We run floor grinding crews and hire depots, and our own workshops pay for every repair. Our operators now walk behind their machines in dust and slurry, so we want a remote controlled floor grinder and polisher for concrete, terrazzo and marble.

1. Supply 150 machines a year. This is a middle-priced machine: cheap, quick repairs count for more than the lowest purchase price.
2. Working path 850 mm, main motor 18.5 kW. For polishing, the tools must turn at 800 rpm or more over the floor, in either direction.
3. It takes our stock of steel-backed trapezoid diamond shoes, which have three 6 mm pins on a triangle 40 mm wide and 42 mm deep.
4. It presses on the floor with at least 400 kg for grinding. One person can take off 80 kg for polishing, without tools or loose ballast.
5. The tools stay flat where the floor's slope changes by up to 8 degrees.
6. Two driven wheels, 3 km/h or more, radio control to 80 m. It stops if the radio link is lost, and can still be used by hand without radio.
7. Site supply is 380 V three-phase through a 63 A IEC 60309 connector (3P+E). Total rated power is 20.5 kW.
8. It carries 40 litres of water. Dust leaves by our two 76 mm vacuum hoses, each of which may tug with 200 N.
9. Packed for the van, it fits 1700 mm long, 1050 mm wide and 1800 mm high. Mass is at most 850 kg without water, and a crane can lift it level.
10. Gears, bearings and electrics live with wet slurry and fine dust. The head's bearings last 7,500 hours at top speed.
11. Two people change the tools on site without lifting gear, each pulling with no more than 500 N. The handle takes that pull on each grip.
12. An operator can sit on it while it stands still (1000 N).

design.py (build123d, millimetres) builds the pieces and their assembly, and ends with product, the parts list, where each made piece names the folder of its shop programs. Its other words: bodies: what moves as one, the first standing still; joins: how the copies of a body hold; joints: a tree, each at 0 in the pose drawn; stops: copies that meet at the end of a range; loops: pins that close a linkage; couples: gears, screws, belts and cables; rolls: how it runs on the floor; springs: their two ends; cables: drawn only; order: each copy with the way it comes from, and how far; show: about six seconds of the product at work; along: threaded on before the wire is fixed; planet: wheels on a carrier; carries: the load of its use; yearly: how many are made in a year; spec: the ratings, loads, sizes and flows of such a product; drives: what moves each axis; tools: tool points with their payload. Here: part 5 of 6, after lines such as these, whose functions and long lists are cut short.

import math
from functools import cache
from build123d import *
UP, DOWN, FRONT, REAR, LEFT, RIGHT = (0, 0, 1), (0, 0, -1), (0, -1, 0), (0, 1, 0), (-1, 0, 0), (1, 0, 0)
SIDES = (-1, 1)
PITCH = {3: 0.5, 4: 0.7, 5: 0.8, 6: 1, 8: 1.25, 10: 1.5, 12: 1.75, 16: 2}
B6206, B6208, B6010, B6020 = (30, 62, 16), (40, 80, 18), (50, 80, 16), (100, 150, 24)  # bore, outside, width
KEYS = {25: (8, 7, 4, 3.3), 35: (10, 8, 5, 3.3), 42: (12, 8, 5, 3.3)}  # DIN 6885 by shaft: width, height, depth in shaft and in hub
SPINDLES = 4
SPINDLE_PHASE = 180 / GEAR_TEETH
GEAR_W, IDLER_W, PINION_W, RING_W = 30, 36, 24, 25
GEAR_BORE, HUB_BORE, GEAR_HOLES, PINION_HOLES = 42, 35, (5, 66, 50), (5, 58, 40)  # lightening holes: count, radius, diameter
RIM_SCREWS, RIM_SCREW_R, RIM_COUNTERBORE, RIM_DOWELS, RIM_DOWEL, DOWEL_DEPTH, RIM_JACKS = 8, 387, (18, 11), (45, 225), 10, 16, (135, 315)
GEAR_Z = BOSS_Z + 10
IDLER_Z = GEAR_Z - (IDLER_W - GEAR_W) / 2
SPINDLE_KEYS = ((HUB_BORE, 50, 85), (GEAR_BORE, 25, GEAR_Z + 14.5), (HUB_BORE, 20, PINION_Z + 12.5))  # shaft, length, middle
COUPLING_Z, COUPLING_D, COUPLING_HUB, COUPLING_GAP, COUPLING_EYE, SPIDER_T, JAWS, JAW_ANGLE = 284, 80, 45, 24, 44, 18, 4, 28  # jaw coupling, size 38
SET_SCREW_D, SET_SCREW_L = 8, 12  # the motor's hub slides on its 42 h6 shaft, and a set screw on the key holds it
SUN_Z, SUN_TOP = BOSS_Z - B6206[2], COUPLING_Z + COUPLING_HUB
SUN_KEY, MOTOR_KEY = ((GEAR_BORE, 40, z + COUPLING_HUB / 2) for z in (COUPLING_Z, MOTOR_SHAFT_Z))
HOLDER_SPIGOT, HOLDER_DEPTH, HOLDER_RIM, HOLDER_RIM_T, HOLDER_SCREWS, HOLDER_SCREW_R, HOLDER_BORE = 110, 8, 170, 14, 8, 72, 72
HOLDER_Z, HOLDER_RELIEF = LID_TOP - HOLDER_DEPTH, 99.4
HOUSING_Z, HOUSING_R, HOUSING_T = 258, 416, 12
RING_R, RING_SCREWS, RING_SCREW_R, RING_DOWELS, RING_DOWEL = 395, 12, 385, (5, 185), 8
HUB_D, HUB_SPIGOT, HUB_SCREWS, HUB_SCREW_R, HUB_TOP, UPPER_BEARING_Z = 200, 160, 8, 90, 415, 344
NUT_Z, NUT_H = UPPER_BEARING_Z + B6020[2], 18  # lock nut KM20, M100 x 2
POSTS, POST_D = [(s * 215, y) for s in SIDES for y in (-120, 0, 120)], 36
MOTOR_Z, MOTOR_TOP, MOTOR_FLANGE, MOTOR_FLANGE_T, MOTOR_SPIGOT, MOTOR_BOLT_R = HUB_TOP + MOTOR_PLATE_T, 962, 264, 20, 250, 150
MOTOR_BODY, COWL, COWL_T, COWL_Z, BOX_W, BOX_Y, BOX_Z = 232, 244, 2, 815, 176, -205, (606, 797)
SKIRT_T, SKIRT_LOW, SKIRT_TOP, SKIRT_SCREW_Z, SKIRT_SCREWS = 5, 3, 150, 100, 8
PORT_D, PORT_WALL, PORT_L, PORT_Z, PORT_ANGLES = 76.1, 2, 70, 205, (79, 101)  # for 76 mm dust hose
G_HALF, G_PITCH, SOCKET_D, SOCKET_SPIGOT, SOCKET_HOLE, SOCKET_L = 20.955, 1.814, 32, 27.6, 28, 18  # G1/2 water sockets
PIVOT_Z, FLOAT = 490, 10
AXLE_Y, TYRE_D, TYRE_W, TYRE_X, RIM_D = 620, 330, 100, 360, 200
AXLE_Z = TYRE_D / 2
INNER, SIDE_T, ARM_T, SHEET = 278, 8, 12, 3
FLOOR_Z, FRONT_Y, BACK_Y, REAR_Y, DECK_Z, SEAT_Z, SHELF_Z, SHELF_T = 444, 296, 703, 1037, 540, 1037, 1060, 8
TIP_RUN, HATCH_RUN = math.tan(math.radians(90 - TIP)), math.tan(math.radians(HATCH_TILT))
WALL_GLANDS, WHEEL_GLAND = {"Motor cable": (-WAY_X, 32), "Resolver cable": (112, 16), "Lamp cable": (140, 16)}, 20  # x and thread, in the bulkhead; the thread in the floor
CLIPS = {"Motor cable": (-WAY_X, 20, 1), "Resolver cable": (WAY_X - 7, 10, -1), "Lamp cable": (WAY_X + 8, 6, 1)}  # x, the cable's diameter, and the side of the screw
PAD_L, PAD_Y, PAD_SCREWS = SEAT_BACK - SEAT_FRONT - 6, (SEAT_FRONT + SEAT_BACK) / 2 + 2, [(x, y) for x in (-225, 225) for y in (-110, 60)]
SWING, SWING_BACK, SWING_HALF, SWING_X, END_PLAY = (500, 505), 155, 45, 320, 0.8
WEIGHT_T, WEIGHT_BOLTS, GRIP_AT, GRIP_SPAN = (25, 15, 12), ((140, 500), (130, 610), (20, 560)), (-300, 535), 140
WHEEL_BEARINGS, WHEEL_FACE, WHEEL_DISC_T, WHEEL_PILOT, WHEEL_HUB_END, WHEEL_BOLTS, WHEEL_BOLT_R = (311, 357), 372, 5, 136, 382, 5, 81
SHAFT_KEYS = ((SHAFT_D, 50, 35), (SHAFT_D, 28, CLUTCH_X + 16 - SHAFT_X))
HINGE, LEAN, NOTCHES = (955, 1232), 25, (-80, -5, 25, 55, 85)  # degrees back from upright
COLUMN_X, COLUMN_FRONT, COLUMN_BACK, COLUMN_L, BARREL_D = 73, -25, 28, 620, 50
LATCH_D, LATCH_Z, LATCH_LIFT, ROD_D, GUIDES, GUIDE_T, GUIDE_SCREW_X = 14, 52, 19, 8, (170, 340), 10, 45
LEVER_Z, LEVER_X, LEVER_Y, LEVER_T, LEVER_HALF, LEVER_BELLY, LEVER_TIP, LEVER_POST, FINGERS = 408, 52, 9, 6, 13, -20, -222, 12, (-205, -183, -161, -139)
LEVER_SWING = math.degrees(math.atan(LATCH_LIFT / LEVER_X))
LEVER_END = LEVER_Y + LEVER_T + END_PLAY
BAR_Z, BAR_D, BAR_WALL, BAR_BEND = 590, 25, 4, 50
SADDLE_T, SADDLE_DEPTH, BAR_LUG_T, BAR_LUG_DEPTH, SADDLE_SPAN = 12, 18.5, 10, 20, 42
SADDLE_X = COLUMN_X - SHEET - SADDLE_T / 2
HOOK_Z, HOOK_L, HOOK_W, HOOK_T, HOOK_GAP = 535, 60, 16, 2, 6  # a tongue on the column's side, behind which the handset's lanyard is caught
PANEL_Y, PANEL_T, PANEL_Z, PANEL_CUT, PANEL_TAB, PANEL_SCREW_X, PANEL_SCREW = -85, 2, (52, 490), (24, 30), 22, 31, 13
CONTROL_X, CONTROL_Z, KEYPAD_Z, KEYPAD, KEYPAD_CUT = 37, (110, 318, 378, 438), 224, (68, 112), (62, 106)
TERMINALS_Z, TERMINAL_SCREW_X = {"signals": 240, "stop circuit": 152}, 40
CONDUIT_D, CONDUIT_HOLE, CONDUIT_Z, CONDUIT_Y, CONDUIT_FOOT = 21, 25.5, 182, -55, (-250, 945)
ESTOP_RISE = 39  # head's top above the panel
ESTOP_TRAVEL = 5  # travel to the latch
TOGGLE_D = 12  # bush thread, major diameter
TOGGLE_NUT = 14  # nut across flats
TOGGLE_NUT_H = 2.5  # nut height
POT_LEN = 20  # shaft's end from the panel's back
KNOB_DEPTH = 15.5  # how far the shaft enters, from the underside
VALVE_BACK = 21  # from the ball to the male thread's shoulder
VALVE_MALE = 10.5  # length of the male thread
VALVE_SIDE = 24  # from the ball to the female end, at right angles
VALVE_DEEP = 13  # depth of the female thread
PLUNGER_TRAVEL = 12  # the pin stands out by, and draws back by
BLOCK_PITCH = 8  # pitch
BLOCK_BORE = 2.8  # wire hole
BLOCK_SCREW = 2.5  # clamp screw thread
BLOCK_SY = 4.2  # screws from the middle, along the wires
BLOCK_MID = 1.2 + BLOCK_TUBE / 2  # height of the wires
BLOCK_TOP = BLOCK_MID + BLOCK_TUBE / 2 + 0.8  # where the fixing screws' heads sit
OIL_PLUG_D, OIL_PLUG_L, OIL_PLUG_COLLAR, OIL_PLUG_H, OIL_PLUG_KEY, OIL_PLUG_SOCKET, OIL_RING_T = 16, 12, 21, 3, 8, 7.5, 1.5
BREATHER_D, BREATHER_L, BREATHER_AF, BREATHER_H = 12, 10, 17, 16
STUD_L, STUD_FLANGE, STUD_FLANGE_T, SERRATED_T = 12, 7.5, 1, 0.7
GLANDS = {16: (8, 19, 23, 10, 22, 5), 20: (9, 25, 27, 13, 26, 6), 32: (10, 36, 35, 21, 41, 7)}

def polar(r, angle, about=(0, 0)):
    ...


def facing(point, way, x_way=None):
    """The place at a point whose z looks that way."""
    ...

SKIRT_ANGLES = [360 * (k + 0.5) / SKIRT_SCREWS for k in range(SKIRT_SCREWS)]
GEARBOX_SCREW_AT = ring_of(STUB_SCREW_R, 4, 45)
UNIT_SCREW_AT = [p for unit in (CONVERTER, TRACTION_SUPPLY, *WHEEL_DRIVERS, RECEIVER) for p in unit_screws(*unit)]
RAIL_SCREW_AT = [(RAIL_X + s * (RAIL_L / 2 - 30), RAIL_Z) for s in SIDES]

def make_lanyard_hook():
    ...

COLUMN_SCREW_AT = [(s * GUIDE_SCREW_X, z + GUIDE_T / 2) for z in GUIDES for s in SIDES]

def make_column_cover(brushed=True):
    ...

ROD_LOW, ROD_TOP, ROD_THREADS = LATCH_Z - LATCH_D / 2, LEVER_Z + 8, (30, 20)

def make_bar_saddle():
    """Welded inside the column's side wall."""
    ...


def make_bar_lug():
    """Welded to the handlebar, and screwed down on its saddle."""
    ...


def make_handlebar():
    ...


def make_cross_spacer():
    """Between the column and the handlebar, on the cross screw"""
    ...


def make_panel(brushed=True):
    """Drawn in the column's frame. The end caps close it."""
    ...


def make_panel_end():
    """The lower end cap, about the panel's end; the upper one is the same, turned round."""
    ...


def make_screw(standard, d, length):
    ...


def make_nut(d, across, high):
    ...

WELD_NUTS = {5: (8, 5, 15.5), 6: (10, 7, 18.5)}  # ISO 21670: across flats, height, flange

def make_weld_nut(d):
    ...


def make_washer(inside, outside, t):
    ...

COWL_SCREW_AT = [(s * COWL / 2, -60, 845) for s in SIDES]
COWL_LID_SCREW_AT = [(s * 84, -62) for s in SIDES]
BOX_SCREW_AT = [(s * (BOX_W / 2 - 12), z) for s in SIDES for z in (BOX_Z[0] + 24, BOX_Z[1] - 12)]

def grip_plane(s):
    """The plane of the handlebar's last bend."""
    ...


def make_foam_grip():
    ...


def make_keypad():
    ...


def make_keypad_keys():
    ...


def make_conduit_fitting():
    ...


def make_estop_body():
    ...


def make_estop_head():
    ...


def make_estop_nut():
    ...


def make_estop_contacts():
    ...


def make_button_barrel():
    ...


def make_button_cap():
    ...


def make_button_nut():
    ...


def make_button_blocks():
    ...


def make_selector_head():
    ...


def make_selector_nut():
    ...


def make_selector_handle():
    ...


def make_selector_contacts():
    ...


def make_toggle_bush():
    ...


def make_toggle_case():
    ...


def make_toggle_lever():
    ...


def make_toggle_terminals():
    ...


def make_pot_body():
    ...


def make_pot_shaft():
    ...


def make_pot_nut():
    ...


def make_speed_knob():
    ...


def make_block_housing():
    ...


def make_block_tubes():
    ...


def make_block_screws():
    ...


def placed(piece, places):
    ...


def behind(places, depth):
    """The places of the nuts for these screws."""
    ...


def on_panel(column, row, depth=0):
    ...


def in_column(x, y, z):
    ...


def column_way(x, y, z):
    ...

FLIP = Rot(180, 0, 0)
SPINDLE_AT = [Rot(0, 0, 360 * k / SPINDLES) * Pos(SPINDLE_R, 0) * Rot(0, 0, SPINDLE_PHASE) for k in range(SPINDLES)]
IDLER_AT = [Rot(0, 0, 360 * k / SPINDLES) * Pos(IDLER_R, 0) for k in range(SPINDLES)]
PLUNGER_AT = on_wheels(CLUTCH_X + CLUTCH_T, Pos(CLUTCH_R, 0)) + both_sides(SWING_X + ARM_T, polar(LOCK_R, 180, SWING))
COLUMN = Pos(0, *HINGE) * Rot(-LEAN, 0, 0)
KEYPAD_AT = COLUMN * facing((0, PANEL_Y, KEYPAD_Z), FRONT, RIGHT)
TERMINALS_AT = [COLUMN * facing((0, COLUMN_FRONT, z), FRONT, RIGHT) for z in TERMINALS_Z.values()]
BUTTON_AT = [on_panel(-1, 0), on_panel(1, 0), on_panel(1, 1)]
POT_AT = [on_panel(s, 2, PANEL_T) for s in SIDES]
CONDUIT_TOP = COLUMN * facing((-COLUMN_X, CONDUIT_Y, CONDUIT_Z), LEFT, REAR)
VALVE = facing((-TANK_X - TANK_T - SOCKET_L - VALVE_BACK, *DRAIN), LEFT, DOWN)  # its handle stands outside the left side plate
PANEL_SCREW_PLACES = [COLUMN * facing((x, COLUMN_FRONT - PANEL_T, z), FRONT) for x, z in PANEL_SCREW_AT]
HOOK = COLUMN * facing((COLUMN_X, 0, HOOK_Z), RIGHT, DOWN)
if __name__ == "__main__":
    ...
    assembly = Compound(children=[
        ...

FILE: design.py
        COLUMN * facing((LEVER_X, LEVER_END, LEVER_Z), REAR) * make_washer(6.4, 18, 1.6),  # Lever washer-1
        COLUMN * facing((LEVER_X, LEVER_END + 1.6, LEVER_Z), REAR) * make_screw("ISO7380", 6, 12),  # Lever screw-1
        HOOK * make_washer(5.3, 10, HOOK_GAP),  # Hook spacer-1
        HOOK * Pos(0, 0, HOOK_GAP) * make_lanyard_hook(),  # Lanyard hook-1
        HOOK * Pos(0, 0, HOOK_GAP + HOOK_T) * make_screw("ISO7380", 5, 20),  # Hook screw-1
        HOOK * Pos(0, 0, -SHEET) * FLIP * make_nut(5, 8, 6.2),  # Hook nut-1
        COLUMN * facing((0, COLUMN_BACK + 2, 0), FRONT, RIGHT) * make_column_cover(),  # Column cover-1
        *placed(make_screw("ISO7380", 5, 12), [COLUMN * facing((x, COLUMN_BACK + 2, z), REAR) for x, z in COLUMN_SCREW_AT]),  # Column screw
        *placed(make_bar_saddle(), [COLUMN * facing((s * SADDLE_X + SADDLE_T / 2, 0, BAR_Z), LEFT, UP) for s in SIDES]),  # Bar saddle
        *placed(make_bar_lug(), [COLUMN * facing((s * SADDLE_X - BAR_LUG_T / 2, 0, BAR_Z), RIGHT, UP) for s in SIDES]),  # Bar lug
        *placed(make_screw("ISO4762", 6, 35), [COLUMN * facing((s * SADDLE_X, BAR_LUG_DEPTH, BAR_Z + v * SADDLE_SPAN / 2), REAR) for s in SIDES for v in SIDES]),  # Bar lug screw
        COLUMN * Pos(0, 0, BAR_Z) * make_handlebar(),  # Handlebar-1
        COLUMN * facing((0, COLUMN_FRONT + SHEET, BAR_Z), REAR) * make_cross_spacer(),  # Cross spacer-1
        COLUMN * facing((0, COLUMN_FRONT, BAR_Z), FRONT) * make_screw("ISO7380", 8, 50),  # Cross screw-1
        COLUMN * facing((0, BAR_D / 2, BAR_Z), REAR) * make_nut(8, 13, 9.2),  # Cross nut-1
        *placed(make_foam_grip(), [COLUMN * Pos(0, 0, BAR_Z) * grip_plane(s).location for s in SIDES]),  # Foam grip
        *placed(make_block_housing(), TERMINALS_AT),  # Terminal strip housing
        *placed(make_block_tubes(), TERMINALS_AT),  # Terminal strip tubes
        *placed(make_block_screws(), TERMINALS_AT),  # Terminal strip screws
        *placed(make_screw("ISO7045", 2.5, 10), [place * Pos(s * TERMINAL_SCREW_X, 0, BLOCK_TOP) for place in TERMINALS_AT for s in SIDES]),  # Terminal screw
        COLUMN * make_panel(),  # Panel-1
        *placed(make_panel_end(), [COLUMN * Pos(0, 0, PANEL_Z[0]), COLUMN * Pos(0, 0, PANEL_Z[1]) * Rot(0, 180, 0)]),  # Panel end
        *placed(make_weld_nut(5), behind(PANEL_SCREW_PLACES, PANEL_T + SHEET)),  # Panel nut
        *placed(make_screw("ISO7380", 5, 10), PANEL_SCREW_PLACES),  # Panel screw
        *placed(make_button_barrel(), BUTTON_AT),  # Button barrel
        *placed(make_button_nut(), BUTTON_AT),  # Button nut
        *placed(make_button_blocks(), BUTTON_AT),  # Button contacts
        BUTTON_AT[0] * make_button_cap(),  # Start button-1
        BUTTON_AT[1] * make_button_cap(),  # Halt button-1
        BUTTON_AT[2] * make_button_cap(),  # Reset button-1
        on_panel(-1, 1) * make_estop_body(),  # Emergency stop body-1
        on_panel(-1, 1) * make_estop_head(),  # Emergency stop head-1
        on_panel(-1, 1) * make_estop_nut(),  # Emergency stop nut-1
        on_panel(-1, 1) * make_estop_contacts(),  # Emergency stop contacts-1
        on_panel(-1, 3) * make_selector_head(),  # Selector head-1
        on_panel(-1, 3) * make_selector_handle(),  # Selector handle-1
        on_panel(-1, 3) * make_selector_nut(),  # Selector nut-1
        on_panel(-1, 3) * make_selector_contacts(),  # Selector contacts-1
        on_panel(1, 3, PANEL_T) * Rot(0, 0, 90) * make_toggle_bush(),  # Mode switch bush-1
        on_panel(1, 3) * make_nut(TOGGLE_D, TOGGLE_NUT, TOGGLE_NUT_H),  # Mode switch nut-1
        on_panel(1, 3, PANEL_T) * Rot(0, 0, 90) * make_toggle_lever(),  # Mode switch lever-1
        on_panel(1, 3, PANEL_T) * Rot(0, 0, 90) * make_toggle_case(),  # Mode switch case-1
        on_panel(1, 3, PANEL_T) * Rot(0, 0, 90) * make_toggle_terminals(),  # Mode switch terminals-1
        *placed(make_pot_body(), POT_AT),  # Speed potentiometer body
        *placed(make_pot_shaft(), POT_AT),  # Speed potentiometer shaft
        *placed(make_pot_nut(), POT_AT),  # Speed potentiometer nut
        *placed(make_speed_knob(), [place * Pos(0, 0, POT_LEN - KNOB_DEPTH) for place in POT_AT]),  # Speed knob
        KEYPAD_AT * make_keypad(),  # Keypad case-1
        KEYPAD_AT * make_keypad_keys(),  # Keypad keys-1
        *placed(make_conduit_fitting(), [CONDUIT_TOP, Pos(*CONDUIT_FOOT, SHELF_Z)]),  # Conduit fitting
        CONDUIT_TOP * Pos(0, 0, -PANEL_T) * FLIP * make_nut(25, 30, 4),  # Conduit nut-1
    ])


def each(name, first=1, last=None):
    """Copies first to last of a piece."""
    return [f"{name}-{k}" for k in range(first, (last or first) + 1)]


def nth(k, *names):
    return [f"{name}-{k}" for name in names]


def batch(name, k, count):
    """The k-th lot of so many copies."""
    return each(name, (k - 1) * count + 1, k * count)


def made(material, finish, *names, **words):
    return {name: {"folder": name.lower().replace(" ", "_"), "material": material, "finish": finish, **words} for name in names}


def standard(size, *names, **words):
    return {name: {"bought": size, **words} for name in names}


def unit(title, material, **parts):
    """The parts of one bought unit: name=(finish, grams, threads...)."""
    return {name.replace("_", " "): {"bought": title, "material": material, "finish": finish, "grams": grams, **({"threads": threads} if threads else {})} for name, (finish, grams, *threads) in parts.items()}


def thread(male, d, pitch, start, end):
    """From point to point, or from z to z on the axis."""
    return {"male": male, "d": d, "pitch": pitch, "from": start if isinstance(start, tuple) else (0, 0, start), "to": end if isinstance(end, tuple) else (0, 0, end)}


def bearing(name, size, grams):
    title = f"ball bearing {name}-2RS C3, {size[0]} x {size[1]} x {size[2]}"
    return {f"Bearing {name} {ring} ring": {"bought": title, "material": "bearing steel 100Cr6", "finish": "bright steel", "grams": round(grams * share)} for ring, share in (("inner", 0.35), ("outer", 0.65))}


def parallel_key(name, d, length, _):
    return {name: {"bought": f"parallel key DIN6885 A {KEYS[d][0]} x {KEYS[d][1]} x {length}, steel C45", "material": "steel C45", "finish": "bright steel"}}

def weld_nuts(d, finish, *names):
    return standard(f"hexagon weld nut with flange ISO 21670 M{d}", *names, material=MILD, finish=finish, threads=[thread(False, d, PITCH[d], 0, WELD_NUTS[d][1])])


def p_clip(name, band, liner):
    title = f"P-clip {CLIPS[name][1]} mm, band 12 wide, rubber-lined steel, M5"
    return {f"{name} clip": {"bought": title, "material": ZINC, "finish": ZINC, "grams": band, "flexible": True}, f"{name} clip liner": {"bought": title, "material": "rubber", "finish": "black rubber", "grams": liner, "flexible": True}}


def gland(name, size, grams, nut_grams):
    title, (length, *_, nut_h) = f"cable gland M{size} x 1.5 with lock nut, nylon, IP68", GLANDS[size]
    return {name: {"bought": title, "material": "PA6", "finish": "black plastic", "grams": grams, "threads": [thread(True, size, 1.5, 0, -length)]},
            f"{name} nut": {"bought": title, "material": "PA6", "finish": "black plastic", "grams": nut_grams, "threads": [thread(False, size, 1.5, 0, nut_h)]}}


def clamp_threads(male, top):
    """Those of the terminal strip's screws."""
    return [thread(male, BLOCK_SCREW, 0.45, (x, y, BLOCK_MID + BLOCK_BORE / 2), (x, y, top)) for x in range(-44, 45, BLOCK_PITCH) for y in (-BLOCK_SY, BLOCK_SY)]


def put(copies, way=None, travel=100, **words):
    return {"put": [copies] if isinstance(copies, str) else copies, **({"from": tuple(way), "travel": travel} if way else {}), **words}


def group(name, *steps):
    return {"group": name, "steps": list(steps)}


def joined(how, copies, to):
    return [[copy, to, how] for copy in ([copies] if isinstance(copies, str) else copies)]


ORANGE, BLACK, ZINC, STEEL = "#e8671e paint", "black paint", "zinc steel", "bright steel"
MILD, STRONG, GEAR_STEEL, TOUGH, INOX = "mild steel S235", "structural steel S355", "case-hardening steel 16MnCr5", "alloy steel 42CrMo4", "stainless steel 304"
FOUR, HANDS = range(1, SPINDLES + 1), ((1, "left", LEFT, RIGHT), (2, "right", RIGHT, LEFT))
C_UP, C_FRONT, C_REAR = (column_way(*way) for way in (UP, FRONT, REAR))
H_OUT, H_IN = (0, 1, -HATCH_RUN), (0, -1, HATCH_RUN)
TERMINAL_STRIP, STRIP_PARTS = "terminal strip, 12 poles, 2.5 mm2, 450 V, 24 A", ("Terminal strip housing", "Terminal strip tubes", "Terminal strip screws")
LOUVRED_FILTER = "louvred filter for 120 mm fans, IP54, with washable mat"
JAW_COUPLING = "jaw coupling size 38, 80 x 114, keyed bores 42 H7, spider 98 Shore A, 325 N m, takes up 0.28 mm and 1 degree"
BULKHEAD_NUTS = each("Bulkhead nut", 1, len(UNIT_SCREW_AT + RAIL_SCREW_AT))

PIECES = {
    **made(MILD, ORANGE, "Side plate", "Floor", "Bulkhead", "Outlet lug", "Cross tube", "Chassis arm", "Deck ledge", "Cover rail", "Cheek", "Swing stop", "Hood wall", "Hood top", "Rear deck", "Seat tray", "Seat peg", "Swing arm", "Inner weight", "Outer weight", "Hinge barrel", "Rod guide", "Lever post", "Lever", "Column cover", "Swing pin"),
    **made(STRONG, ORANGE, "Shelf", "Column", "Latch plate", "Bar saddle"),
    **made(STRONG, BLACK, "Handlebar", "Bar lug"),
    **made(MILD, BLACK, "Housing plate", "Ring guard", "Seal band", "Motor plate", "Shroud top", "Front band", "Rear band", "Dust port", "Water inlet", "Water deflector", "Left bracket", "Right bracket", "Middle weight", "Seat bar", "Cabinet front", "Top cover", "Rear cover", "Panel", "Panel end"),
    "Dust outlet": {"folder": "dust_port", "material": MILD, "finish": ORANGE},
    **made(MILD, ZINC, "Tool plate", "End washer", "Post", "Centre cap", "Sleeve", "Latch rod", "Rod pin", "Cross spacer"),
    **made(STRONG, "blackened steel", "Motor hub", "Bearing spacer", "Gear spacer"),
    **made("steel C45", "blackened steel", "Holder", "Idler axle", "Tool pilot", "Spindle flange", "Stub axle", "Wheel hub", "Clutch disc"),
    **made("steel C45", ZINC, "Pivot pin", "Hinge pin"),
    **made(TOUGH, "blackened steel", "Spindle", "Drive shaft", "Ring gear", "Latch bar"),
    **made(GEAR_STEEL, STEEL, "Sun shaft", "Idler", "Spindle gear", "Pinion"),
    **made("aluminium A356", "aluminium", "Carrier drum", "Carrier lid"),
    **made(INOX, "stainless steel", "Tank shell", "Tank top", "Left tank end", "Right tank end", "Filler neck", "Tank outlet", "Lanyard hook"),
    **made("phosphor bronze", "bronze", "Bush", "Pilot bush"),
    **made("rubber NR", "black rubber", "Skirt"),
    **made("rubber NR", "black rubber", "Flexible disc"),  # 85 Shore A: the rated torque winds it up by 1.3 of the 5 mm that its sleeves are free
    **made("plywood", "plywood", "Seat board"),
    **made("foam", "grey foam", "Seat foam"),
    **made("leather", "#1b1b1c plastic", "Seat cover"),
    **made("spring steel", STEEL, "Latch spring"),
    **made("FR4", "green plastic", "Controller board"),
    **standard("ISO4762 M4x16", "Fan screw"),
    **standard("ISO4762 M5x10", "Unit screw", "Rail screw", "Clip screw"),
    **standard("ISO4762 M5x12", "Inlet screw"),
    **standard("ISO4762 M6x12", "Tank screw"),
    **standard("ISO4762 M6x16", "Cap screw"),
    **standard("ISO4762 M6x35", "Bar lug screw"),
    **standard("ISO4762 M8x25", "Grip screw"),
    **standard("ISO4762 M8x30", "Ring screw"),
    **standard("ISO4762 M10x12", "Jacking plug"),
    **standard("ISO4762 M10x20", "Wheel screw"),
    **standard("ISO4762 M10x25", "Motor plate screw"),
    **standard("ISO4762 M10x30", "Hub screw"),
    **standard("ISO4762 M10x35", "Stub screw", "Holder screw", "Lid screw", "Pilot screw"),
    **standard("ISO4762 M16x45", "Motor screw"),
    **standard("ISO4762 M16x45", "Ear bolt", finish=ZINC),
    **standard("ISO4017 M8x12", "Cowl bolt", finish=ZINC),
    **standard("ISO4017 M10x16", "Hood bolt", finish=ZINC),
    **standard("ISO4017 M10x25", "End bolt", finish=ZINC),
    **standard("ISO4017 M10x35", "Sleeve bolt", finish=ZINC),
    **standard("ISO4017 M10x45", "Stop bolt", finish=ZINC),
    **standard("ISO4017 M10x60", "Shaft bolt", finish=ZINC),
    **standard("ISO4017 M10x65", "Weight bolt", finish=ZINC),
    **standard("ISO4017 M12x55", "Pivot bolt", finish=ZINC),
    **standard("ISO4017 M12x90", "Post bolt", finish=ZINC),
    **standard("ISO7380 M5x10", "Panel screw", finish=ZINC),
    **standard("ISO7380 M5x10", "Terminal box screw", "Cowl lid screw", finish="blackened steel"),
    **standard("ISO7380 M5x20", "Hook screw", finish=ZINC),
    **standard("ISO7380 M5x12", "Column screw", finish=ZINC),
    **standard("ISO7380 M6x10", "Deck screw", finish=ZINC),
    **standard("ISO7380 M6x12", "Cabinet screw", "Top cover screw", finish=ZINC),
    **standard("ISO7380 M6x12", "Lever screw", finish="blackened steel"),
    **standard("ISO7380 M6x16", "Skirt screw", finish="blackened steel"),
    **standard("ISO7380 M6x16", "Rear cover screw", finish=ZINC),
    **standard("ISO7380 M6x20", "Seat bar screw", finish=ZINC),
    **standard("ISO7380 M8x16", "Hinge screw", finish=ZINC),
    **standard("ISO7380 M8x50", "Cross screw", finish=ZINC),
    **standard("ISO4026 M8x12", "Coupling screw"),
    **standard("ISO10642 M5x12", "Magnet screw"),
    **standard("ISO7045 M2.5x10", "Terminal screw"),
    **standard("ISO7045 M3x6", "Board screw"),
    **standard("TAPPING 3.9x13", "Seat screw"),
    **weld_nuts(5, ORANGE, "Bulkhead nut", "Clip nut", "Panel nut"), **weld_nuts(6, ORANGE, "Floor nut", "Top cover nut"), **weld_nuts(6, BLACK, "Skirt nut"),
    **standard("ISO4032 M8", "Latch nut"),
    **standard("ISO4032 M16", "Ear nut"),
    **standard("ISO10511 M4", "Fan nut"),
    **standard("ISO7040 M5", "Hook nut"),
    **standard("ISO7040 M6", "Lamp nut", "Earth nut"),
    **standard("ISO7040 M8", "Cross nut"),
    **standard("ISO7040 M10", "Stop nut"),
    **standard("ISO7040 M12", "Pivot nut"),
    **standard("ISO7089 M8", "Cowl washer"),
    **standard("ISO7089 M10", "Weight washer", "Stop washer", "Hood washer"),
    **standard("ISO7089 M12", "Post washer"),
    **standard("ISO7089 M16", "Ear washer"),
    **standard("aluminium spacer for M5, 10 x 5.3 x 6", "Hook spacer", material="aluminium", finish="aluminium", grams=0.9),
    **standard("large washer ISO7093 M6, 18 x 1.6", "Skirt washer", "Lever washer", material=MILD, finish="blackened steel"),
    **standard("large washer ISO7093 M8, 24 x 2", "Hinge washer", material=MILD, finish=ZINC),
    **standard("hardened washer DIN 6340 M12, 13 x 35 x 5", "Pivot washer", material="steel C45", finish="blackened steel"),
    **standard("spring lock washer M10, DIN 127 B, 10.2 x 18.1 x 2.2", "Lock washer", "Hood lock washer", material=ZINC, finish=ZINC, grams=2.6),
    **standard("flat sealing ring DIN 7603 10 x 14 x 1, copper, for M10", "Sealing ring", material="copper, annealed", finish="copper", grams=0.64),
    **standard("flat sealing ring DIN 7603 16 x 20 x 1.5, copper, for M16", "Oil plug ring", material="copper, annealed", finish="copper", grams=1.5),
    **standard("screw plug DIN908 M16x1.5, steel, hexagon socket 8", "Oil plug", material=MILD, finish=ZINC, grams=22.3, threads=[thread(True, OIL_PLUG_D, 1.5, -2.25, -OIL_PLUG_L)]),
    **standard("gearbox breather valve M12x1.5, opens at 0.2 bar", "Breather", material="brass", finish="brass", grams=22, threads=[thread(True, BREATHER_D, 1.5, 0, -BREATHER_L)]),
    **standard("V-ring seal, type L, for 800 mm, NBR", "Ring gear seal", material="rubber NBR", finish="black rubber", grams=105),
    **standard("tube end plug or cap, plug for tube dia. 40 x 1-2.5", "Tube plug", material="polyethylene", finish="black plastic", grams=7.1),
    **standard("hole plug 22 mm, flat head 26.5, panel 0.8 to 3.2", "Hole plug", material="PA66", finish="black plastic", grams=1.55, flexible=True),
    **p_clip("Motor cable", 7.7, 2.1), **p_clip("Resolver cable", 5.4, 1.1), **p_clip("Lamp cable", 4.4, 0.7),
    **standard("ISO2338 10x30", "Lid dowel"),
    **standard("ISO2338 8x24", "Ring dowel"),
    **standard("STUD M6x16", "Lamp stud", finish=ORANGE),
    **standard("weld stud M6 x 12, ISO 13918 PT, steel 4.8, copper plated", "Earth stud", material=MILD, finish="copper", grams=2.9, threads=[thread(True, 6, 1, STUD_L, 2)]),
    **standard("serrated lock washer M6, DIN 6798 A, 6.4 x 11 x 0.7", "Earth washer", material="spring steel", finish=ZINC, grams=0.3),
    **standard("STANDOFF M3x12", "Standoff"),
    **standard("ORING 800x3", "Lid seal", material="rubber NBR"),
    **standard("ORING 66x3", "Cap seal", material="rubber NBR"),
    **standard("rubber grommet for a 40 mm hole, 40 x 32, 3 mm panel", "Grommet", material="rubber", finish="black rubber", grams=8, flexible=True),
    **gland("Motor cable gland", 32, 32, 5.5), **gland("Wheel cable gland", WHEEL_GLAND, 13, 2), **gland("Small gland", 16, 6.4, 1.3),
    **standard("self-adhesive sealing tape, EPDM closed-cell foam, 28 x 3", "Cover gasket", material="foam", finish="black foam", grams=25),
    **standard("foam grip sleeve for 25 mm tube, 35 x 300, one end closed", "Foam grip", material="foam", finish="black foam", grams=25),
    **bearing("6206", B6206, 200), **bearing("6208", B6208, 370), **bearing("6010", B6010, 260), **bearing("6020", B6020, 1250),
    **unit("cylindrical roller bearing NJ208 E C3, 40 x 80 x 18, separable", "bearing steel 100Cr6", Bearing_NJ208_inner_ring=(STEEL, 110), Bearing_NJ208_outer_ring=(STEEL, 280)),
    **unit(JAW_COUPLING, "steel C45", Motor_coupling=("blackened steel", 1420, thread(False, SET_SCREW_D, PITCH[SET_SCREW_D], *[(r, 0, -COUPLING_HUB / 2) for r in (COUPLING_D / 2, GEAR_BORE / 2 + KEYS[GEAR_BORE][3])]))),
    **unit(JAW_COUPLING, "TPE", Coupling_spider=("red plastic", 40)),
    **parallel_key("Flange key", *SPINDLE_KEYS[0]), **parallel_key("Gear key", *SPINDLE_KEYS[1]), **parallel_key("Pinion key", *SPINDLE_KEYS[2]),
    **parallel_key("Sun key", *SUN_KEY), **parallel_key("Motor key", *MOTOR_KEY), **parallel_key("Gearbox key", *SHAFT_KEYS[0]), **parallel_key("Clutch key", *SHAFT_KEYS[1]),
    **standard("shaft circlip DIN 471 30 x 1.5, groove 28.6 x 1.6", "Idler circlip", material="spring steel", finish="blackened steel", flexible=True),
    **standard("shaft circlip DIN 471 50 x 2, groove 47 x 2.15", "Stub circlip", material="spring steel", finish="blackened steel", flexible=True),
    **unit("rotary shaft seal 50 x 72 x 8, type AS, nbr", "rubber", Spindle_seal=("black rubber", 37)),
    **unit("lock nut KM20, M100 x 2, self-locking", "steel C45", Holder_nut=(STEEL, 700, thread(False, 100, 2, 0, NUT_H))),
    **unit("grease nipple M8x1, DIN 71412 A, straight", ZINC, Grease_nipple=(ZINC, 4.4, thread(True, 8, 1, -5.5, 0))),
    **unit("countersunk neodymium pot magnet 32 x 6, 250 N", "steel", Magnet=("nickel", 35)),
    **unit("diamond grinding shoe, trapezoid, two 24 mm segments, three pins", "steel", Diamond_shoe=("dark grey paint", 330)),
    **unit("servo motor 380 V 18.5 kW, 118 N m to 1500 rpm, top speed 2800 rpm, 264 flange, with resolver, thermistor and fan", "steel",
           Main_motor_case=("#2a2b2e paint", 58000, *[thread(False, 5, 0.8, (x, BOX_Y, z), (x, BOX_Y + 14, z)) for x, z in BOX_SCREW_AT],
                            *[thread(False, 8, 1.25, (x - math.copysign(COWL_T, x), y, z), (x - math.copysign(16, x), y, z)) for x, y, z in COWL_SCREW_AT]),
           Main_motor_cowl=(BLACK, 5000, *[thread(False, 5, 0.8, (x, y, MOTOR_TOP), (x, y, MOTOR_TOP - 12)) for x, y in COWL_LID_SCREW_AT]),
           Main_motor_rotor=(STEEL, 22000)),
    **unit("brushless gear motor 48 V 750 W 3000 rpm, right-angle gearbox 50:1, hollow shaft 25, with spring brake and encoder", "aluminium",
           Wheel_motor_case=("dark grey paint", 9500, *[thread(False, 10, 1.5, (x, y, 0), (x, y, -20)) for x, y in GEARBOX_SCREW_AT]), Wheel_motor_output=(STEEL, 2000)),
    "Tyre": {"bought": "solid treaded wheel 330 x 100 on a steel rim, 5 bolts, 400 kg", "material": "rubber", "finish": "black rubber", "grams": 5900},
    "Rim": {"bought": "solid treaded wheel 330 x 100 on a steel rim, 5 bolts, 400 kg", "material": MILD, "finish": BLACK, "grams": 2300},
    **unit("index plunger M20x1.5, pin 12, travel 12, with rest position", ZINC, Plunger_body=(ZINC, 66, thread(True, 20, 1.5, -1, -33)), Plunger_pin=("black", 66)),
    **unit("bow handle 140 x 38, M8", "aluminium", Weight_grip=(BLACK, 100, *[thread(False, 8, 1.25, (s * GRIP_SPAN / 2, 0, 0), (s * GRIP_SPAN / 2, 0, 15)) for s in SIDES])),
    **unit("LED light bar 24 V 36 W, flush mount, 240 x 50, IP67", "aluminium", Lamp_case=(BLACK, 750), Lamp_bezel=("chrome", 10), Lamp_lens=("#dfe8ea plastic", 40)),
    **unit("hose barb fitting G1/2, hose 13 mm, straight, brass", "brass", Hose_barb=("brass", 74, thread(True, G_HALF, G_PITCH, -G_PITCH, -13))),
    **unit("elbow hose barb fitting R1/2, hose 13 mm, brass", "brass", Hose_elbow=("brass", 124, thread(True, G_HALF, G_PITCH, 0, -15))),
    **unit("angle ball valve G1/2, male to female, long neck, T handle, 15 bar", "brass", Water_valve_handle=("red", 28),
           Water_valve_body=("nickel", 165, thread(True, G_HALF, G_PITCH, -VALVE_BACK - VALVE_MALE, -VALVE_BACK), thread(False, G_HALF, G_PITCH, (VALVE_SIDE, 0, 0), (VALVE_SIDE - VALVE_DEEP, 0, 0)))),
    **unit("vented push-in tank cap for 76 mm tube", "rubber", Tank_cap=("black rubber", 75)),
    **unit("radio handset 868 MHz, 100 m, IP65, with display, stop button and 4 AA cells", "PA6",
           Handset_case=("#e0502a plastic", 480), Handset_face=("#e9dfcc plastic", 10), Handset_display=("#c5c9c9 plastic", 8), Handset_knob=("#2f3550 plastic", 5), Handset_switch=("chrome", 4), Handset_stop=("red plastic", 12)),
    **unit("neodymium disc magnet 32 x 6", "neodymium", Handset_magnet=("nickel", 36)),
    **unit("frequency converter 380 V 18.5 kW 38 A, with resolver input, safe torque off and fan", "PC-ABS V0", Converter=("dark grey plastic", 8500)),
    **unit("enclosed power supply 380 V three-phase to 48 V 4000 W, 83 A, with fan", "aluminium", Traction_supply=("aluminium", 4000)),
    **unit("brushless motor driver 48 V 20 A, 40 A peak, with 40 A input fuse, braking resistor, encoder input and brake output", "aluminium", Wheel_driver=(BLACK, 800)),
    **unit("radio receiver 24 V, 868 MHz, RS-485, two stop relays", "ABS", Radio_receiver=("yellow plastic", 300)),
    **unit("top hat mounting rail 35 x 7.5 x 316", MILD, Mounting_rail=(ZINC, 110)),
    **unit("circuit breaker 400 V 50 A, 3 poles, with earth leakage trip, rail clip", "PA6 V0", Main_breaker=("light grey plastic", 450)),
    **unit("contactor 400 V 50 A, 3 poles, coil 24 V, rail clip", "PA6 V0", Contactor=("grey plastic", 860)),
    **unit("circuit breaker 400 V 10 A, 3 poles, rail clip", "PA6 V0", Traction_breaker=("light grey plastic", 360)),
    **unit("circuit breaker 400 V 10 A, 2 poles, rail clip", "PA6 V0", Branch_breaker=("light grey plastic", 240)),
    **unit("power supply 380 V to 24 V 240 W, 10 A, rail clip", "aluminium", Control_supply=("aluminium", 1000)),
    **unit("safety relay 24 V, two channels, manual reset, rail clip", "PA6 V0", Safety_relay=("yellow plastic", 200)),
    **unit("RS-485 isolator 24 V, 4 kV, rail clip", "PA6 V0", Bus_isolator=("light grey plastic", 90)),
    **unit("bare ring terminal 10 mm2, M6", "copper, tinned", Earth_terminal=("tin", 3.6)),
    **unit("bare ring terminal 6 mm2, M6", "copper, tinned", Small_earth_terminal=("tin", 2.1)),
    **unit(LOUVRED_FILTER, "ABS", Fan_filter=("black plastic", 75)), **unit(LOUVRED_FILTER, "felt", Filter_mat=("white felt", 4)),
    **unit("angled appliance inlet IEC 60309, 400 V 63 A, 3P+E, IP44", "PA6 V0", Mains_inlet_case=("grey plastic", 420), Mains_inlet_collar=("red plastic", 230)),
    **unit("isolator switch 400 V 63 A, 3 poles, centre fixing", "PA6 V0", Isolator_handle=("red plastic", 70, thread(True, 22, 1.5, -1, -SHELF_T - 12)), Isolator_switch=("grey plastic", 220, thread(False, 22, 1.5, -SHELF_T, -SHELF_T - 14))),
    **unit("stub aerial 868 MHz, M12 stud", "ABS", Aerial=("black plastic", 30, thread(True, 12, 1.75, 0, -SHELF_T - 6))),
    **unit("axial fan 120 x 120 x 38, 24 V, 185 m3/h", "PBT-GF30", Cabinet_fan_frame=("black plastic", 180), Cabinet_fan_rotor=("dark grey plastic", 124), Cabinet_fan_leads=("red plastic", 0.2)),
    **unit("industrial push button 22 mm, momentary, flush, 1 NO + 1 NC", "PA6", Button_barrel=("dark grey plastic", 12, thread(True, 22, 1.5, -1, -14)), Button_nut=("grey plastic", 3, thread(False, 22, 1.5, -2, -7)), Button_contacts=("grey plastic", 30),
           Start_button=("#1e9a72 plastic", 2.5), Halt_button=("red plastic", 2.5), Reset_button=("#9aa8a6 plastic", 2.5)),
    **unit("emergency stop button 22 mm, 40 mm head, twist release, 2 NC", "PA6", Emergency_stop_body=("black plastic", 14, thread(True, 22, 1.5, -13, -0.5)), Emergency_stop_head=("red plastic", 14), Emergency_stop_nut=("grey plastic", 4, thread(False, 22, 1.5, -8, -2)), Emergency_stop_contacts=("grey plastic", 28)),
    **unit("panel selector switch 22 mm, 3 positions, maintained, 2 NO", "PA6", Selector_head=("dark grey plastic", 12, thread(True, 22, 1.5, -2, -11.5)), Selector_nut=("grey plastic", 2.5, thread(False, 22, 1.5, -2, -6.9)), Selector_handle=("black plastic", 7), Selector_contacts=("grey plastic", 31)),
    **unit("toggle switch 10 A, three poles, two positions, with M12 bush and nut", "brass", Mode_switch_bush=("nickel", 12, thread(True, 12, 1, 0.5, 12)), Mode_switch_nut=("nickel", 1.2, thread(False, 12, 1, 0, TOGGLE_NUT_H)), Mode_switch_case=("black plastic", 22), Mode_switch_lever=("chrome", 5.5), Mode_switch_terminals=("tinned", 2.1)),
    **unit("rotary potentiometer 16 mm, 10k linear, D shaft 20, M7", ZINC, Speed_potentiometer_body=(ZINC, 6.5, thread(True, 7, 0.75, 1, 7)), Speed_potentiometer_shaft=("aluminium", 1.6), Speed_potentiometer_nut=("nickel", 0.8, thread(False, 7, 0.75, 2, 4.5))),
    **unit("control knob for shaft 6 mm D, 28 x 20, skirt 38", "ABS", Speed_knob=("light grey plastic", 6.4)),
    **unit("converter keypad with display 68 x 112, clip-in, RS-485, 24 V", "ABS", Keypad_case=("#55595f plastic", 90), Keypad_keys=("#d8dcd8 plastic", 5)),
    **unit(TERMINAL_STRIP, "PA6", Terminal_strip_housing=("white plastic", 10.6)),
    **unit(TERMINAL_STRIP, "brass", Terminal_strip_tubes=("brass", 11.5, *clamp_threads(False, 5.419))),
    **unit(TERMINAL_STRIP, ZINC, Terminal_strip_screws=(ZINC, 4.6, *clamp_threads(True, 9.75))),
    **unit("conduit fitting M25 x 1.5 for 21 mm conduit", "brass", Conduit_fitting=("nickel", 55, thread(True, 25, 1.5, 0, -10))),
    **unit("lock nut M25 x 1.5", "brass", Conduit_nut=("nickel", 7, thread(False, 25, 1.5, 0, 4))),
}
for name, cut in (("Holder", thread(True, 100, 2, NUT_Z + 2.5 - HOLDER_Z, NUT_Z + NUT_H + 3 - HOLDER_Z)), ("Latch bar", thread(False, 8, 1.25, (7, 0, 0), (-7, 0, 0))), ("Rod pin", thread(False, 8, 1.25, (7.5, 0, 0), (-7.5, 0, 0)))):
    PIECES[name]["threads"] = [cut]
PIECES["Latch rod"]["threads"] = [thread(True, 8, 1.25, 0, ROD_THREADS[0]), thread(True, 8, 1.25, ROD_TOP - ROD_LOW, ROD_TOP - ROD_LOW - ROD_THREADS[1])]

HEAD_BOLTED = [*each("Ring screw", 1, RING_SCREWS), *each("Hub screw", 1, HUB_SCREWS), *each("Motor plate screw", 1, HUB_SCREWS), *each("Motor screw", 1, 4), *each("Terminal box screw", 1, 4), *[c for k in FOUR for c in nth(k, "Hood washer", "Hood lock washer", "Hood bolt")], *each("Skirt washer", 1, SKIRT_SCREWS), *each("Skirt screw", 1, SKIRT_SCREWS), *each("Skirt nut", 1, SKIRT_SCREWS)]
PANEL_PARTS = [
    *nth(1, "Panel", "Start button", "Halt button", "Reset button", "Emergency stop body", "Emergency stop nut", "Emergency stop contacts", "Selector head", "Selector nut", "Selector contacts"),
    *nth(1, "Mode switch bush", "Mode switch nut", "Mode switch lever", "Mode switch case", "Mode switch terminals", "Keypad case", "Keypad keys", "Conduit fitting", "Conduit nut"),
    *[c for k in (1, 2, 3) for c in nth(k, "Button barrel", "Button nut", "Button contacts")],
    *[c for k in (1, 2) for c in nth(k, "Panel end", "Speed potentiometer body", "Speed potentiometer shaft", "Speed potentiometer nut", "Speed knob")],
]
HANDSET_PARTS = [*nth(1, "Handset case", "Handset face", "Handset display", "Handset stop"), *each("Handset knob", 1, 2), *each("Handset switch", 1, 4)]

BODIES = {
    "frame": ["Side plate-1"],
    "head": [*nth(1, "Housing plate", "Ring gear", "Motor hub", "Motor plate", "Main motor case", "Main motor cowl", "Shroud top", "Front band", "Rear band", "Water inlet", "Water deflector", "Hose elbow", "Hole plug", "Ring gear seal", "Grease nipple", "Left bracket", "Right bracket", "Hood wall", "Hood top", "Lamp case", "Lamp bezel", "Lamp lens"), *HEAD_BOLTED,
             *[c for k in (1, 2) for c in nth(k, "Ring guard", "Seal band", "Ring dowel", "Bearing 6020 outer ring", "Cowl washer", "Cowl bolt", "Cowl lid screw", "Dust port", "Skirt", "Pivot pin", "Pivot bolt", "Pivot washer", "Pivot nut", "Stop washer", "Stop bolt", "Stop nut", "Lamp stud", "Lamp nut") + nth(24 + k, "Sleeve")],
             *[c for k in range(1, len(POSTS) + 1) for c in nth(k, "Post", "Post washer", "Post bolt")]],
    "sun": [*nth(1, "Sun shaft", "Sun key", "Coupling spider", "Coupling screw", "Motor key", "Main motor rotor"), *each("Motor coupling", 1, 2), "Bearing 6206 inner ring-9", "Bearing 6010 inner ring-5"],
    "carrier": [*nth(1, "Carrier drum", "Carrier lid", "Lid seal", "Centre cap", "Cap seal", "Breather", "Holder", "Bearing spacer", "Holder nut"), *each("Lid screw", 1, RIM_SCREWS), *each("Sealing ring", 1, RIM_SCREWS + 2), *[c for k in (1, 2) for c in nth(k, "Lid dowel", "Jacking plug", "Oil plug", "Oil plug ring")], *each("Cap screw", 1, 3), *each("Holder screw", 1, HOLDER_SCREWS),
                *each("Bearing 6020 inner ring", 1, 2), *each("Bearing 6206 inner ring", 1, 8), "Bearing 6206 outer ring-9", "Bearing 6010 outer ring-5", *[c for k in FOUR for c in nth(k, "Idler axle", "Idler circlip", "Spindle seal", "Bearing 6208 outer ring", "Bearing NJ208 outer ring")]],
    **{f"idler {k}": [*nth(k, "Idler", "Bearing 6206 outer ring"), *nth(k + 4, "Bearing 6206 outer ring")] for k in FOUR},
    **{f"spindle {k}": [*nth(k, "Spindle", "Flange key", "Gear key", "Pinion key", "Spindle gear", "Gear spacer", "Pinion", "Spindle flange", "Tool pilot", "Pilot screw", "Pilot bush", "Flexible disc", "Tool plate", "Bearing 6208 inner ring", "Bearing NJ208 inner ring", "End washer", "Lock washer", "End bolt"),
                        *[c for j in (k, k + 4) for c in batch("Sleeve", j, 3) + batch("Sleeve bolt", j, 3)], *batch("Magnet", k, 3), *batch("Magnet screw", k, 3), *batch("Diamond shoe", k, 3)] for k in FOUR},
    **{f"{hand} wheel": [*nth(k, "Tyre", "Rim", "Wheel hub", "Wheel motor output", "Drive shaft", "Gearbox key", "Clutch key", "Clutch disc", "Plunger body", "Shaft bolt", "Bearing 6010 outer ring"), *nth(k + 2, "Bearing 6010 outer ring"), *nth(k + 4, "End washer", "Lock washer", "End bolt"), *nth(k + 8, "End washer", "Lock washer"), *batch("Wheel screw", k, WHEEL_BOLTS)] for k, hand, *_ in HANDS},
    **{f"{hand} clutch pin": nth(k, "Plunger pin") for k, hand, *_ in HANDS},
    **{f"{hand} weight": [*nth(k, "Swing arm", "Inner weight", "Middle weight", "Outer weight", "Weight grip"), *nth(k + 2, "Bush", "Plunger body"), *batch("Weight washer", k, 3), *batch("Weight bolt", k, 3), *batch("Grip screw", k, 2)] for k, hand, *_ in HANDS},
    **{f"{hand} lock pin": nth(k + 2, "Plunger pin") for k, hand, *_ in HANDS},
    "column": [*nth(1, "Column", "Hinge barrel", "Lever post", "Lever washer", "Lever screw", "Hook spacer", "Lanyard hook", "Hook screw", "Hook nut", "Column cover", "Handlebar", "Cross spacer", "Cross screw", "Cross nut", "Latch spring"), *PANEL_PARTS,
               *[c for k in (1, 2) for c in nth(k, "Rod guide", "Latch plate", "Bar saddle", "Bar lug", "Foam grip", *STRIP_PARTS)], *[c for k in FOUR for c in nth(k, "Terminal screw", "Column screw", "Bar lug screw", "Panel screw", "Panel nut")]],
    "latch": nth(1, "Latch bar", "Latch rod", "Latch nut", "Rod pin"),
    "lever": ["Lever-1"],
    "stop button": ["Emergency stop head-1"],
    "selector": ["Selector handle-1"],
    "valve handle": ["Water valve handle-1"],
    "seat": [*nth(1, "Seat tray", "Seat board", "Seat foam", "Seat cover"), *each("Seat peg", 1, 2), *each("Seat screw", 1, 4)],
}

# Welds are MIG fillets, stitched on the sheet, but unbroken round the electrics' room; the tank's are TIG and run all round.
# Nuts and earth studs are welded on before the powder coat, from which fits, threads and earth pads are masked.
# Every screw of the head, the wheels and the weights that has no lock nut goes in with medium thread locker.
JOINS = [
    *[j for k in (1, 2) for j in joined("weld", ["Floor-1", "Bulkhead-1", "Shelf-1", "Cross tube-1", "Cross tube-2", f"Chassis arm-{k}", f"Cover rail-{k}", f"Swing stop-{k + 2}"], f"Side plate-{k}")],
    *[j for k in (1, 2) for j in joined("weld", nth(k, "Deck ledge", "Swing pin", "Swing stop"), f"Chassis arm-{k}")],
    *[[f"Dust outlet-{k}", f"Outlet lug-{k}", "weld"] for k in (1, 2)], *joined("weld", BULKHEAD_NUTS + each("Top cover nut", 1, 4), "Bulkhead-1"),
    *joined("weld", each("Earth stud", 1, 5), "Bulkhead-1"), *joined("weld", "Earth stud-6", "Rear cover-1"), *joined("glue", "Cover gasket-1", "Rear cover-1"),
    *joined("weld", ["Bulkhead-1", *each("Outlet lug", 1, 2), *each("Floor nut", 1, 11), *each("Clip nut", 1, 3)], "Floor-1"), *joined("weld", ["Bulkhead-1", *each("Cheek", 1, 2)], "Shelf-1"),
    *[[f"Tube plug-{k}", f"Cross tube-{2 - k % 2}", "press"] for k in FOUR],
    *joined("weld", each("Ring guard", 1, 2) + each("Seal band", 1, 2), "Housing plate-1"), *[["Ring gear seal-1", f"Seal band-{k}", "glue"] for k in (1, 2)],
    *joined("weld", ["Front band-1", "Rear band-1", "Water inlet-1", "Water deflector-1"], "Shroud top-1"), *joined("weld", ["Front band-1", *each("Dust port", 1, 2), *each("Skirt nut", 1, 4)], "Rear band-1"),
    *joined("weld", each("Skirt nut", 5, 8), "Front band-1"), *joined("snap", "Hole plug-1", "Shroud top-1"),
    *joined("weld", "Hood top-1", "Hood wall-1"), *joined("press", each("Lamp stud", 1, 2), "Hood wall-1"),
    *joined("weld", nth(1, "Tank top", "Left tank end", "Right tank end"), "Tank shell-1"), *joined("weld", nth(1, "Filler neck", "Left tank end", "Right tank end"), "Tank top-1"), *joined("weld", "Tank outlet-1", "Left tank end-1"), *joined("press", "Tank cap-1", "Filler neck-1"),
    *joined("weld", each("Seat peg", 1, 2), "Seat tray-1"), *joined("glue", ["Seat foam-1", "Seat cover-1"], "Seat board-1"),
    *joined("weld", [*each("Latch plate", 1, 2), "Hinge barrel-1", "Lever post-1", *each("Rod guide", 1, 2), *each("Bar saddle", 1, 2), *each("Panel nut", 1, 4)], "Column-1"), *joined("weld", each("Panel end", 1, 2), "Panel-1"),
    *joined("weld", each("Bar lug", 1, 2), "Handlebar-1"), *joined("press", each("Foam grip", 1, 2), "Handlebar-1"),
    *joined("clamp", "Keypad case-1", "Panel-1"),
    *[[f"Speed knob-{k}", f"Speed potentiometer shaft-{k}", "press"] for k in (1, 2)],
    *[j for k in (1, 2) for j in ([f"Bush-{k}", f"Chassis arm-{k}", "press"], [f"Bush-{k + 2}", f"Swing arm-{k}", "press"], [f"Bearing 6020 inner ring-{k}", "Holder-1", "press"], [f"Lid dowel-{k}", "Carrier drum-1", "press"], [f"Ring dowel-{k}", "Ring gear-1", "press"])],
    *[j for k in FOUR for j in ([f"Bearing 6010 inner ring-{k}", f"Stub axle-{2 - k % 2}", "press"], [f"Bearing 6010 outer ring-{k}", f"Wheel hub-{2 - k % 2}", "press"], [f"Idler axle-{k}", "Carrier drum-1", "press"], [f"Spindle seal-{k}", "Carrier drum-1", "press"], [f"Standoff-{k}", "Bulkhead-1", "press"])],
    *[j for k in FOUR for j in ([f"Bearing 6208 inner ring-{k}", f"Spindle-{k}", "press"], [f"Bearing NJ208 inner ring-{k}", f"Spindle-{k}", "press"], [f"Bearing NJ208 outer ring-{k}", "Carrier drum-1", "press"], [f"Pilot bush-{k}", f"Tool plate-{k}", "press"])],
    *[[f"Bearing 6206 outer ring-{n}", f"Idler-{k}", "press"] for k in FOUR for n in (k, k + 4)],
    *joined("press", ["Bearing 6206 inner ring-9", "Bearing 6010 inner ring-5", "Motor coupling-1"], "Sun shaft-1"),
    *[[f"Diamond shoe-{k}", f"Magnet-{k}", "magnet"] for k in range(1, 3 * SPINDLES + 1)], *joined("magnet", each("Handset magnet", 1, 2), "Cabinet front-1"), *joined("glue", each("Handset magnet", 1, 2), "Handset case-1"), *joined("glue", nth(1, "Lamp lens", "Lamp bezel"), "Lamp case-1"),
    *joined("press", "Selector contacts-1", "Selector head-1"),
    *joined("snap", nth(1, "Main breaker", "Contactor", "Traction breaker", "Branch breaker", "Control supply", "Safety relay", "Bus isolator"), "Mounting rail-1"),
]


def hinge(name, on, at, axis, moves=None, **words):
    return {"name": name, "type": "hinge", "on": on, "moves": moves or name, "at": at, "axis": axis, **words}


def slide(name, on, at, axis, travel, **words):
    return {"name": name, "type": "slide", "on": on, "moves": name, "at": at, "axis": axis, "range": [0, travel], **words}


JOINTS = [
    hinge("head float", "frame", (0, 0, PIVOT_Z), RIGHT, "head", range=[-FLOAT, FLOAT], holds_by="load"),  # the floor holds it; it reaches its stops when the machine is tipped
    hinge("main motor", "head", (0, 0, SUN_TOP), UP, "sun"),
    hinge("carrier", "head", (0, 0, HOUSING_Z + 50), UP),
    *[hinge(f"idler {k}", "carrier", (*tuple(IDLER_AT[k - 1].position)[:2], IDLER_Z + IDLER_W / 2), UP) for k in FOUR],
    *[hinge(f"spindle {k}", "carrier", (*tuple(SPINDLE_AT[k - 1].position)[:2], GEAR_Z), UP) for k in FOUR],
    *[hinge(f"{hand} wheel", "frame", (out[0] * TYRE_X, AXLE_Y, AXLE_Z), RIGHT) for _, hand, out, _ in HANDS],  # with its clutch pin drawn, the hub turns free of the shaft
    *[slide(f"{hand} clutch pin", f"{hand} wheel", tuple(PLUNGER_AT[k - 1].position), out, PLUNGER_TRAVEL) for k, hand, out, _ in HANDS],
    *[hinge(f"{hand} weight", "frame", (out[0] * (SWING_X + ARM_T / 2), *SWING), LEFT, range=[0, SWING_BACK], after={f"{hand} lock pin": PLUNGER_TRAVEL}, holds_by=[f"Plunger pin-{k + 2}", f"Chassis arm-{k}"]) for k, hand, out, _ in HANDS],
    *[slide(f"{hand} lock pin", f"{hand} weight", tuple(PLUNGER_AT[k + 1].position), out, PLUNGER_TRAVEL) for k, hand, out, _ in HANDS],
    hinge("handle", "frame", (0, *HINGE), RIGHT, "column", range=[LEAN - NOTCHES[-1], LEAN - NOTCHES[0]], after={"lever": LEVER_SWING}, holds_by=["Latch bar-1", "Cheek-1"]),
    hinge("lever", "column", in_column(LEVER_X, LEVER_Y + LEVER_T / 2, LEVER_Z), C_REAR, range=[0, LEVER_SWING], holds_by="hand"),
    slide("latch", "column", in_column(0, 0, LATCH_Z), C_UP, LATCH_LIFT),
    slide("stop button", "column", in_column(-CONTROL_X, PANEL_Y - ESTOP_RISE, CONTROL_Z[1]), C_REAR, ESTOP_TRAVEL),
    hinge("selector", "column", in_column(-CONTROL_X, PANEL_Y - 5, CONTROL_Z[3]), C_REAR, range=[-45, 45]),
    hinge("water valve", "frame", tuple(VALVE.position), RIGHT, "valve handle", range=[0, 90]),
    slide("seat", "frame", (0, PAD_Y, SEAT_Z), UP, 80, loose=True),
]


def rings(name, k):
    return nth(k, f"Bearing {name} inner ring", f"Bearing {name} outer ring")


CHASSIS_STEPS = [
    put("Floor-1"), put(each("Floor nut", 1, 4) + each("Clip nut", 1, 3) + each("Outlet lug", 1, 2), DOWN), put(each("Floor nut", 5, 7) + each("Dust outlet", 1, 2), REAR), put(each("Floor nut", 8, 11), H_IN, 20),
    group("bulkhead", put("Bulkhead-1"), put(BULKHEAD_NUTS, FRONT), put(each("Earth stud", 1, 5), REAR, 30), put(each("Top cover nut", 1, 4), (0, 1, -1), 30)),
    put("Side plate-1", LEFT), put("@bulkhead", UP), put("Shelf-1", REAR, 250), put("Side plate-2", RIGHT), put(each("Cross tube", 1, 2), RIGHT, 600), put(each("Cheek", 1, 2), UP), put(each("Cover rail", 1, 2), H_OUT),
    *[step for k, _, out, into in HANDS for step in (put(f"Chassis arm-{k}", out), put(nth(k, "Swing pin", "Swing stop") + nth(k + 2, "Swing stop"), out), put(f"Deck ledge-{k}", UP))],
    *[step for k, _, out, into in HANDS for step in (put(f"Bush-{k}", into), put(f"Ear washer-{k}", out), put(f"Ear bolt-{k}", out), put(f"Ear nut-{k}", into))],
    put(each("Standoff", 1, 4) + each("Grommet", 1, 3) + each("Small gland", 1, 2) + ["Motor cable gland-1"], FRONT, 30), put(each("Small gland nut", 1, 2) + ["Motor cable gland nut-1"], path=[(0, 30, 0), (0, 0, 200), (0, 450, 0)]),
    put(each("Wheel cable gland", 1, 2), path=[(0, 0, 250), (0, 300, 0)]), put(each("Wheel cable gland nut", 1, 2), DOWN, 30),
    *[put(nth(1, f"{name} clip", f"{name} clip liner"), UP) for name in CLIPS], put(each("Clip screw", 1, 3), UP), *[put(batch("Tube plug", k, 2), out) for k, _, out, _ in HANDS],
]
WHEEL_STEPS = [step for k, hand, out, into in HANDS for step in (
    put(nth(k, "Wheel motor case", "Wheel motor output"), path=[(4 * into[0], 0, 0), (0, -600, 0)]), put(f"Stub axle-{k}", out), put(batch("Stub screw", k, 4), out),
    group(f"{hand} hub", put(f"Wheel hub-{k}"), put(rings("6010", k), into), put(rings("6010", k + 2), out)), put(f"@{hand} hub", out), put(f"Stub circlip-{k}", out),
    put(nth(k, "Rim", "Tyre"), out, 150), put(batch("Wheel screw", k, WHEEL_BOLTS), out),
    group(f"{hand} shaft", put(f"Drive shaft-{k}"), put(nth(k, "Gearbox key", "Clutch key"), UP, 20), put(f"Clutch disc-{k}", out), put(f"End washer-{k + 4}", out), put(f"Lock washer-{k + 4}", out), put(f"End bolt-{k + 4}", out)), put(f"@{hand} shaft", out, 250),
    put(f"End washer-{k + 8}", into, 30), put(f"Lock washer-{k + 8}", into, 30), put(f"Shaft bolt-{k}", into, 70), put(nth(k, "Plunger body", "Plunger pin"), out))]
KEY_WAYS = [polar(1, 360 * k / SPINDLES + SPINDLE_PHASE) + (0,) for k in range(SPINDLES)]
# Each bearing is pressed, or shrunk on warm, by the ring that is tight; its other ring slides home.
CARRIER_STEPS = [
    put("Carrier drum-1"), put(each("Bearing NJ208 outer ring", 1, 4) + each("Idler axle", 1, 4) + each("Lid dowel", 1, 2) + ["Lid seal-1"], UP, 120), put(each("Spindle seal", 1, 4), DOWN),
    group("sun", put("Sun shaft-1"), put(rings("6206", 9), DOWN), put(rings("6010", 5), UP, 160), put("Sun key-1", RIGHT, 20)), put("@sun", UP, 120),
    *[step for k in FOUR for step in (group(f"spindle {k}", put(f"Spindle-{k}"), put(f"Bearing NJ208 inner ring-{k}", DOWN), put(f"Gear key-{k}", KEY_WAYS[k - 1], 20), put(f"Spindle gear-{k}", UP), put(f"Gear spacer-{k}", UP), put(rings("6208", k), UP)), put(f"@spindle {k}", UP, 160))],
    *[step for k in FOUR for step in (group(f"idler {k}", put(f"Idler-{k}"), put(rings("6206", k), DOWN), put(rings("6206", k + 4), UP)), put(f"@idler {k}", UP))], put(each("Idler circlip", 1, 4), UP),
    put("Carrier lid-1", UP, 170), put(each("Sealing ring", 1, RIM_SCREWS + 2), UP), put([*each("Lid screw", 1, RIM_SCREWS), *each("Jacking plug", 1, 2), "Breather-1"], UP), put("Holder-1", UP, 160), put(each("Holder screw", 1, HOLDER_SCREWS), UP),
    *[step for k, way in zip(FOUR, KEY_WAYS) for step in (put(f"Pinion key-{k}", path=[tuple(8 * v for v in way), (0, 0, 60)]), put(f"Flange key-{k}", way, 20))],
    put(each("Pinion", 1, 4), UP), put(each("End washer", 1, 4), UP), put(each("Lock washer", 1, 4), UP), put(each("End bolt", 1, 4), UP),
    put(["Cap seal-1", *each("Oil plug ring", 1, 2)], DOWN), put(["Centre cap-1", *each("Oil plug", 1, 2)], DOWN), put(each("Cap screw", 1, 3), DOWN), put(each("Spindle flange", 1, 4), DOWN), put(each("Tool pilot", 1, 4), DOWN), put(each("Pilot screw", 1, 4), DOWN),
]

HEAD_STEPS = [
    *CARRIER_STEPS, put(rings("6020", 1), UP, 160),
    group("housing", put("Housing plate-1"), *[put(f"{name}-{k}", DOWN) for name in ("Seal band", "Ring guard") for k in (1, 2)], put("Ring gear-1", DOWN), put(each("Ring dowel", 1, 2), UP), put(each("Ring screw", 1, RING_SCREWS), UP), put("Ring gear seal-1", DOWN),
          put(["Motor hub-1", "Grease nipple-1"], UP), put(each("Hub screw", 1, HUB_SCREWS), DOWN)),
    put("@housing", UP, 200), put("Bearing spacer-1", UP, 160), put(rings("6020", 2), UP), put("Holder nut-1", UP), put("Motor coupling-1", UP, 160), put("Coupling spider-1", UP, 120), put(each("Post", 1, len(POSTS)), UP),
    group("shroud", put("Shroud top-1"), put("Front band-1", DOWN), put("Rear band-1", DOWN), *[put(f"Dust port-{k}", polar(1, a) + (0,)) for k, a in enumerate(PORT_ANGLES, 1)], put("Water inlet-1", UP),
          put("Water deflector-1", DOWN, 300), *[put(f"Skirt nut-{k}", polar(-1, a) + (0,), 30) for k, a in enumerate(SKIRT_ANGLES, 1)], put(["Hose elbow-1", "Hole plug-1"], UP)),
    put("@shroud", UP, 400), put(nth(1, "Left bracket", "Right bracket"), UP), put(each("Post washer", 1, len(POSTS)), UP), put(each("Post bolt", 1, len(POSTS)), UP, 120), put("Motor plate-1", UP), put(each("Motor plate screw", 1, HUB_SCREWS), UP),
    group("motor", put(nth(1, "Main motor case", "Main motor rotor")), put("Motor key-1", RIGHT, 20), put("Motor coupling-2", DOWN), put("Coupling screw-1", RIGHT, 30), put(each("Terminal box screw", 1, 4), FRONT)), put("@motor", UP, 300), put(each("Motor screw", 1, 4), UP, 450),
    put("Main motor cowl-1", UP), put(each("Cowl lid screw", 1, 2), UP), *[put(f"{name}-{k}", out) for k, _, out, _ in HANDS for name in ("Cowl washer", "Cowl bolt")],
    *[step for k in FOUR for step in (
        group(f"tool plate {k}", put(f"Flexible disc-{k}"), put(batch("Sleeve", k, 3), UP), put(batch("Sleeve", k + 4, 3), DOWN), put(f"Tool plate-{k}", DOWN), put(f"Pilot bush-{k}", DOWN), put(batch("Sleeve bolt", k, 3), UP), put(batch("Magnet", k, 3), DOWN), put(batch("Magnet screw", k, 3), DOWN)),
        put(f"@tool plate {k}", DOWN))],
    put(each("Sleeve bolt", 13, 24), DOWN), put(each("Diamond shoe", 1, 3 * SPINDLES), DOWN), put("Skirt-1", REAR), put("Skirt-2", FRONT),
    *[put(f"{name}-{k}", polar(1, a) + (0,), 30) for k, a in enumerate(SKIRT_ANGLES, 1) for name in ("Skirt washer", "Skirt screw")],
]
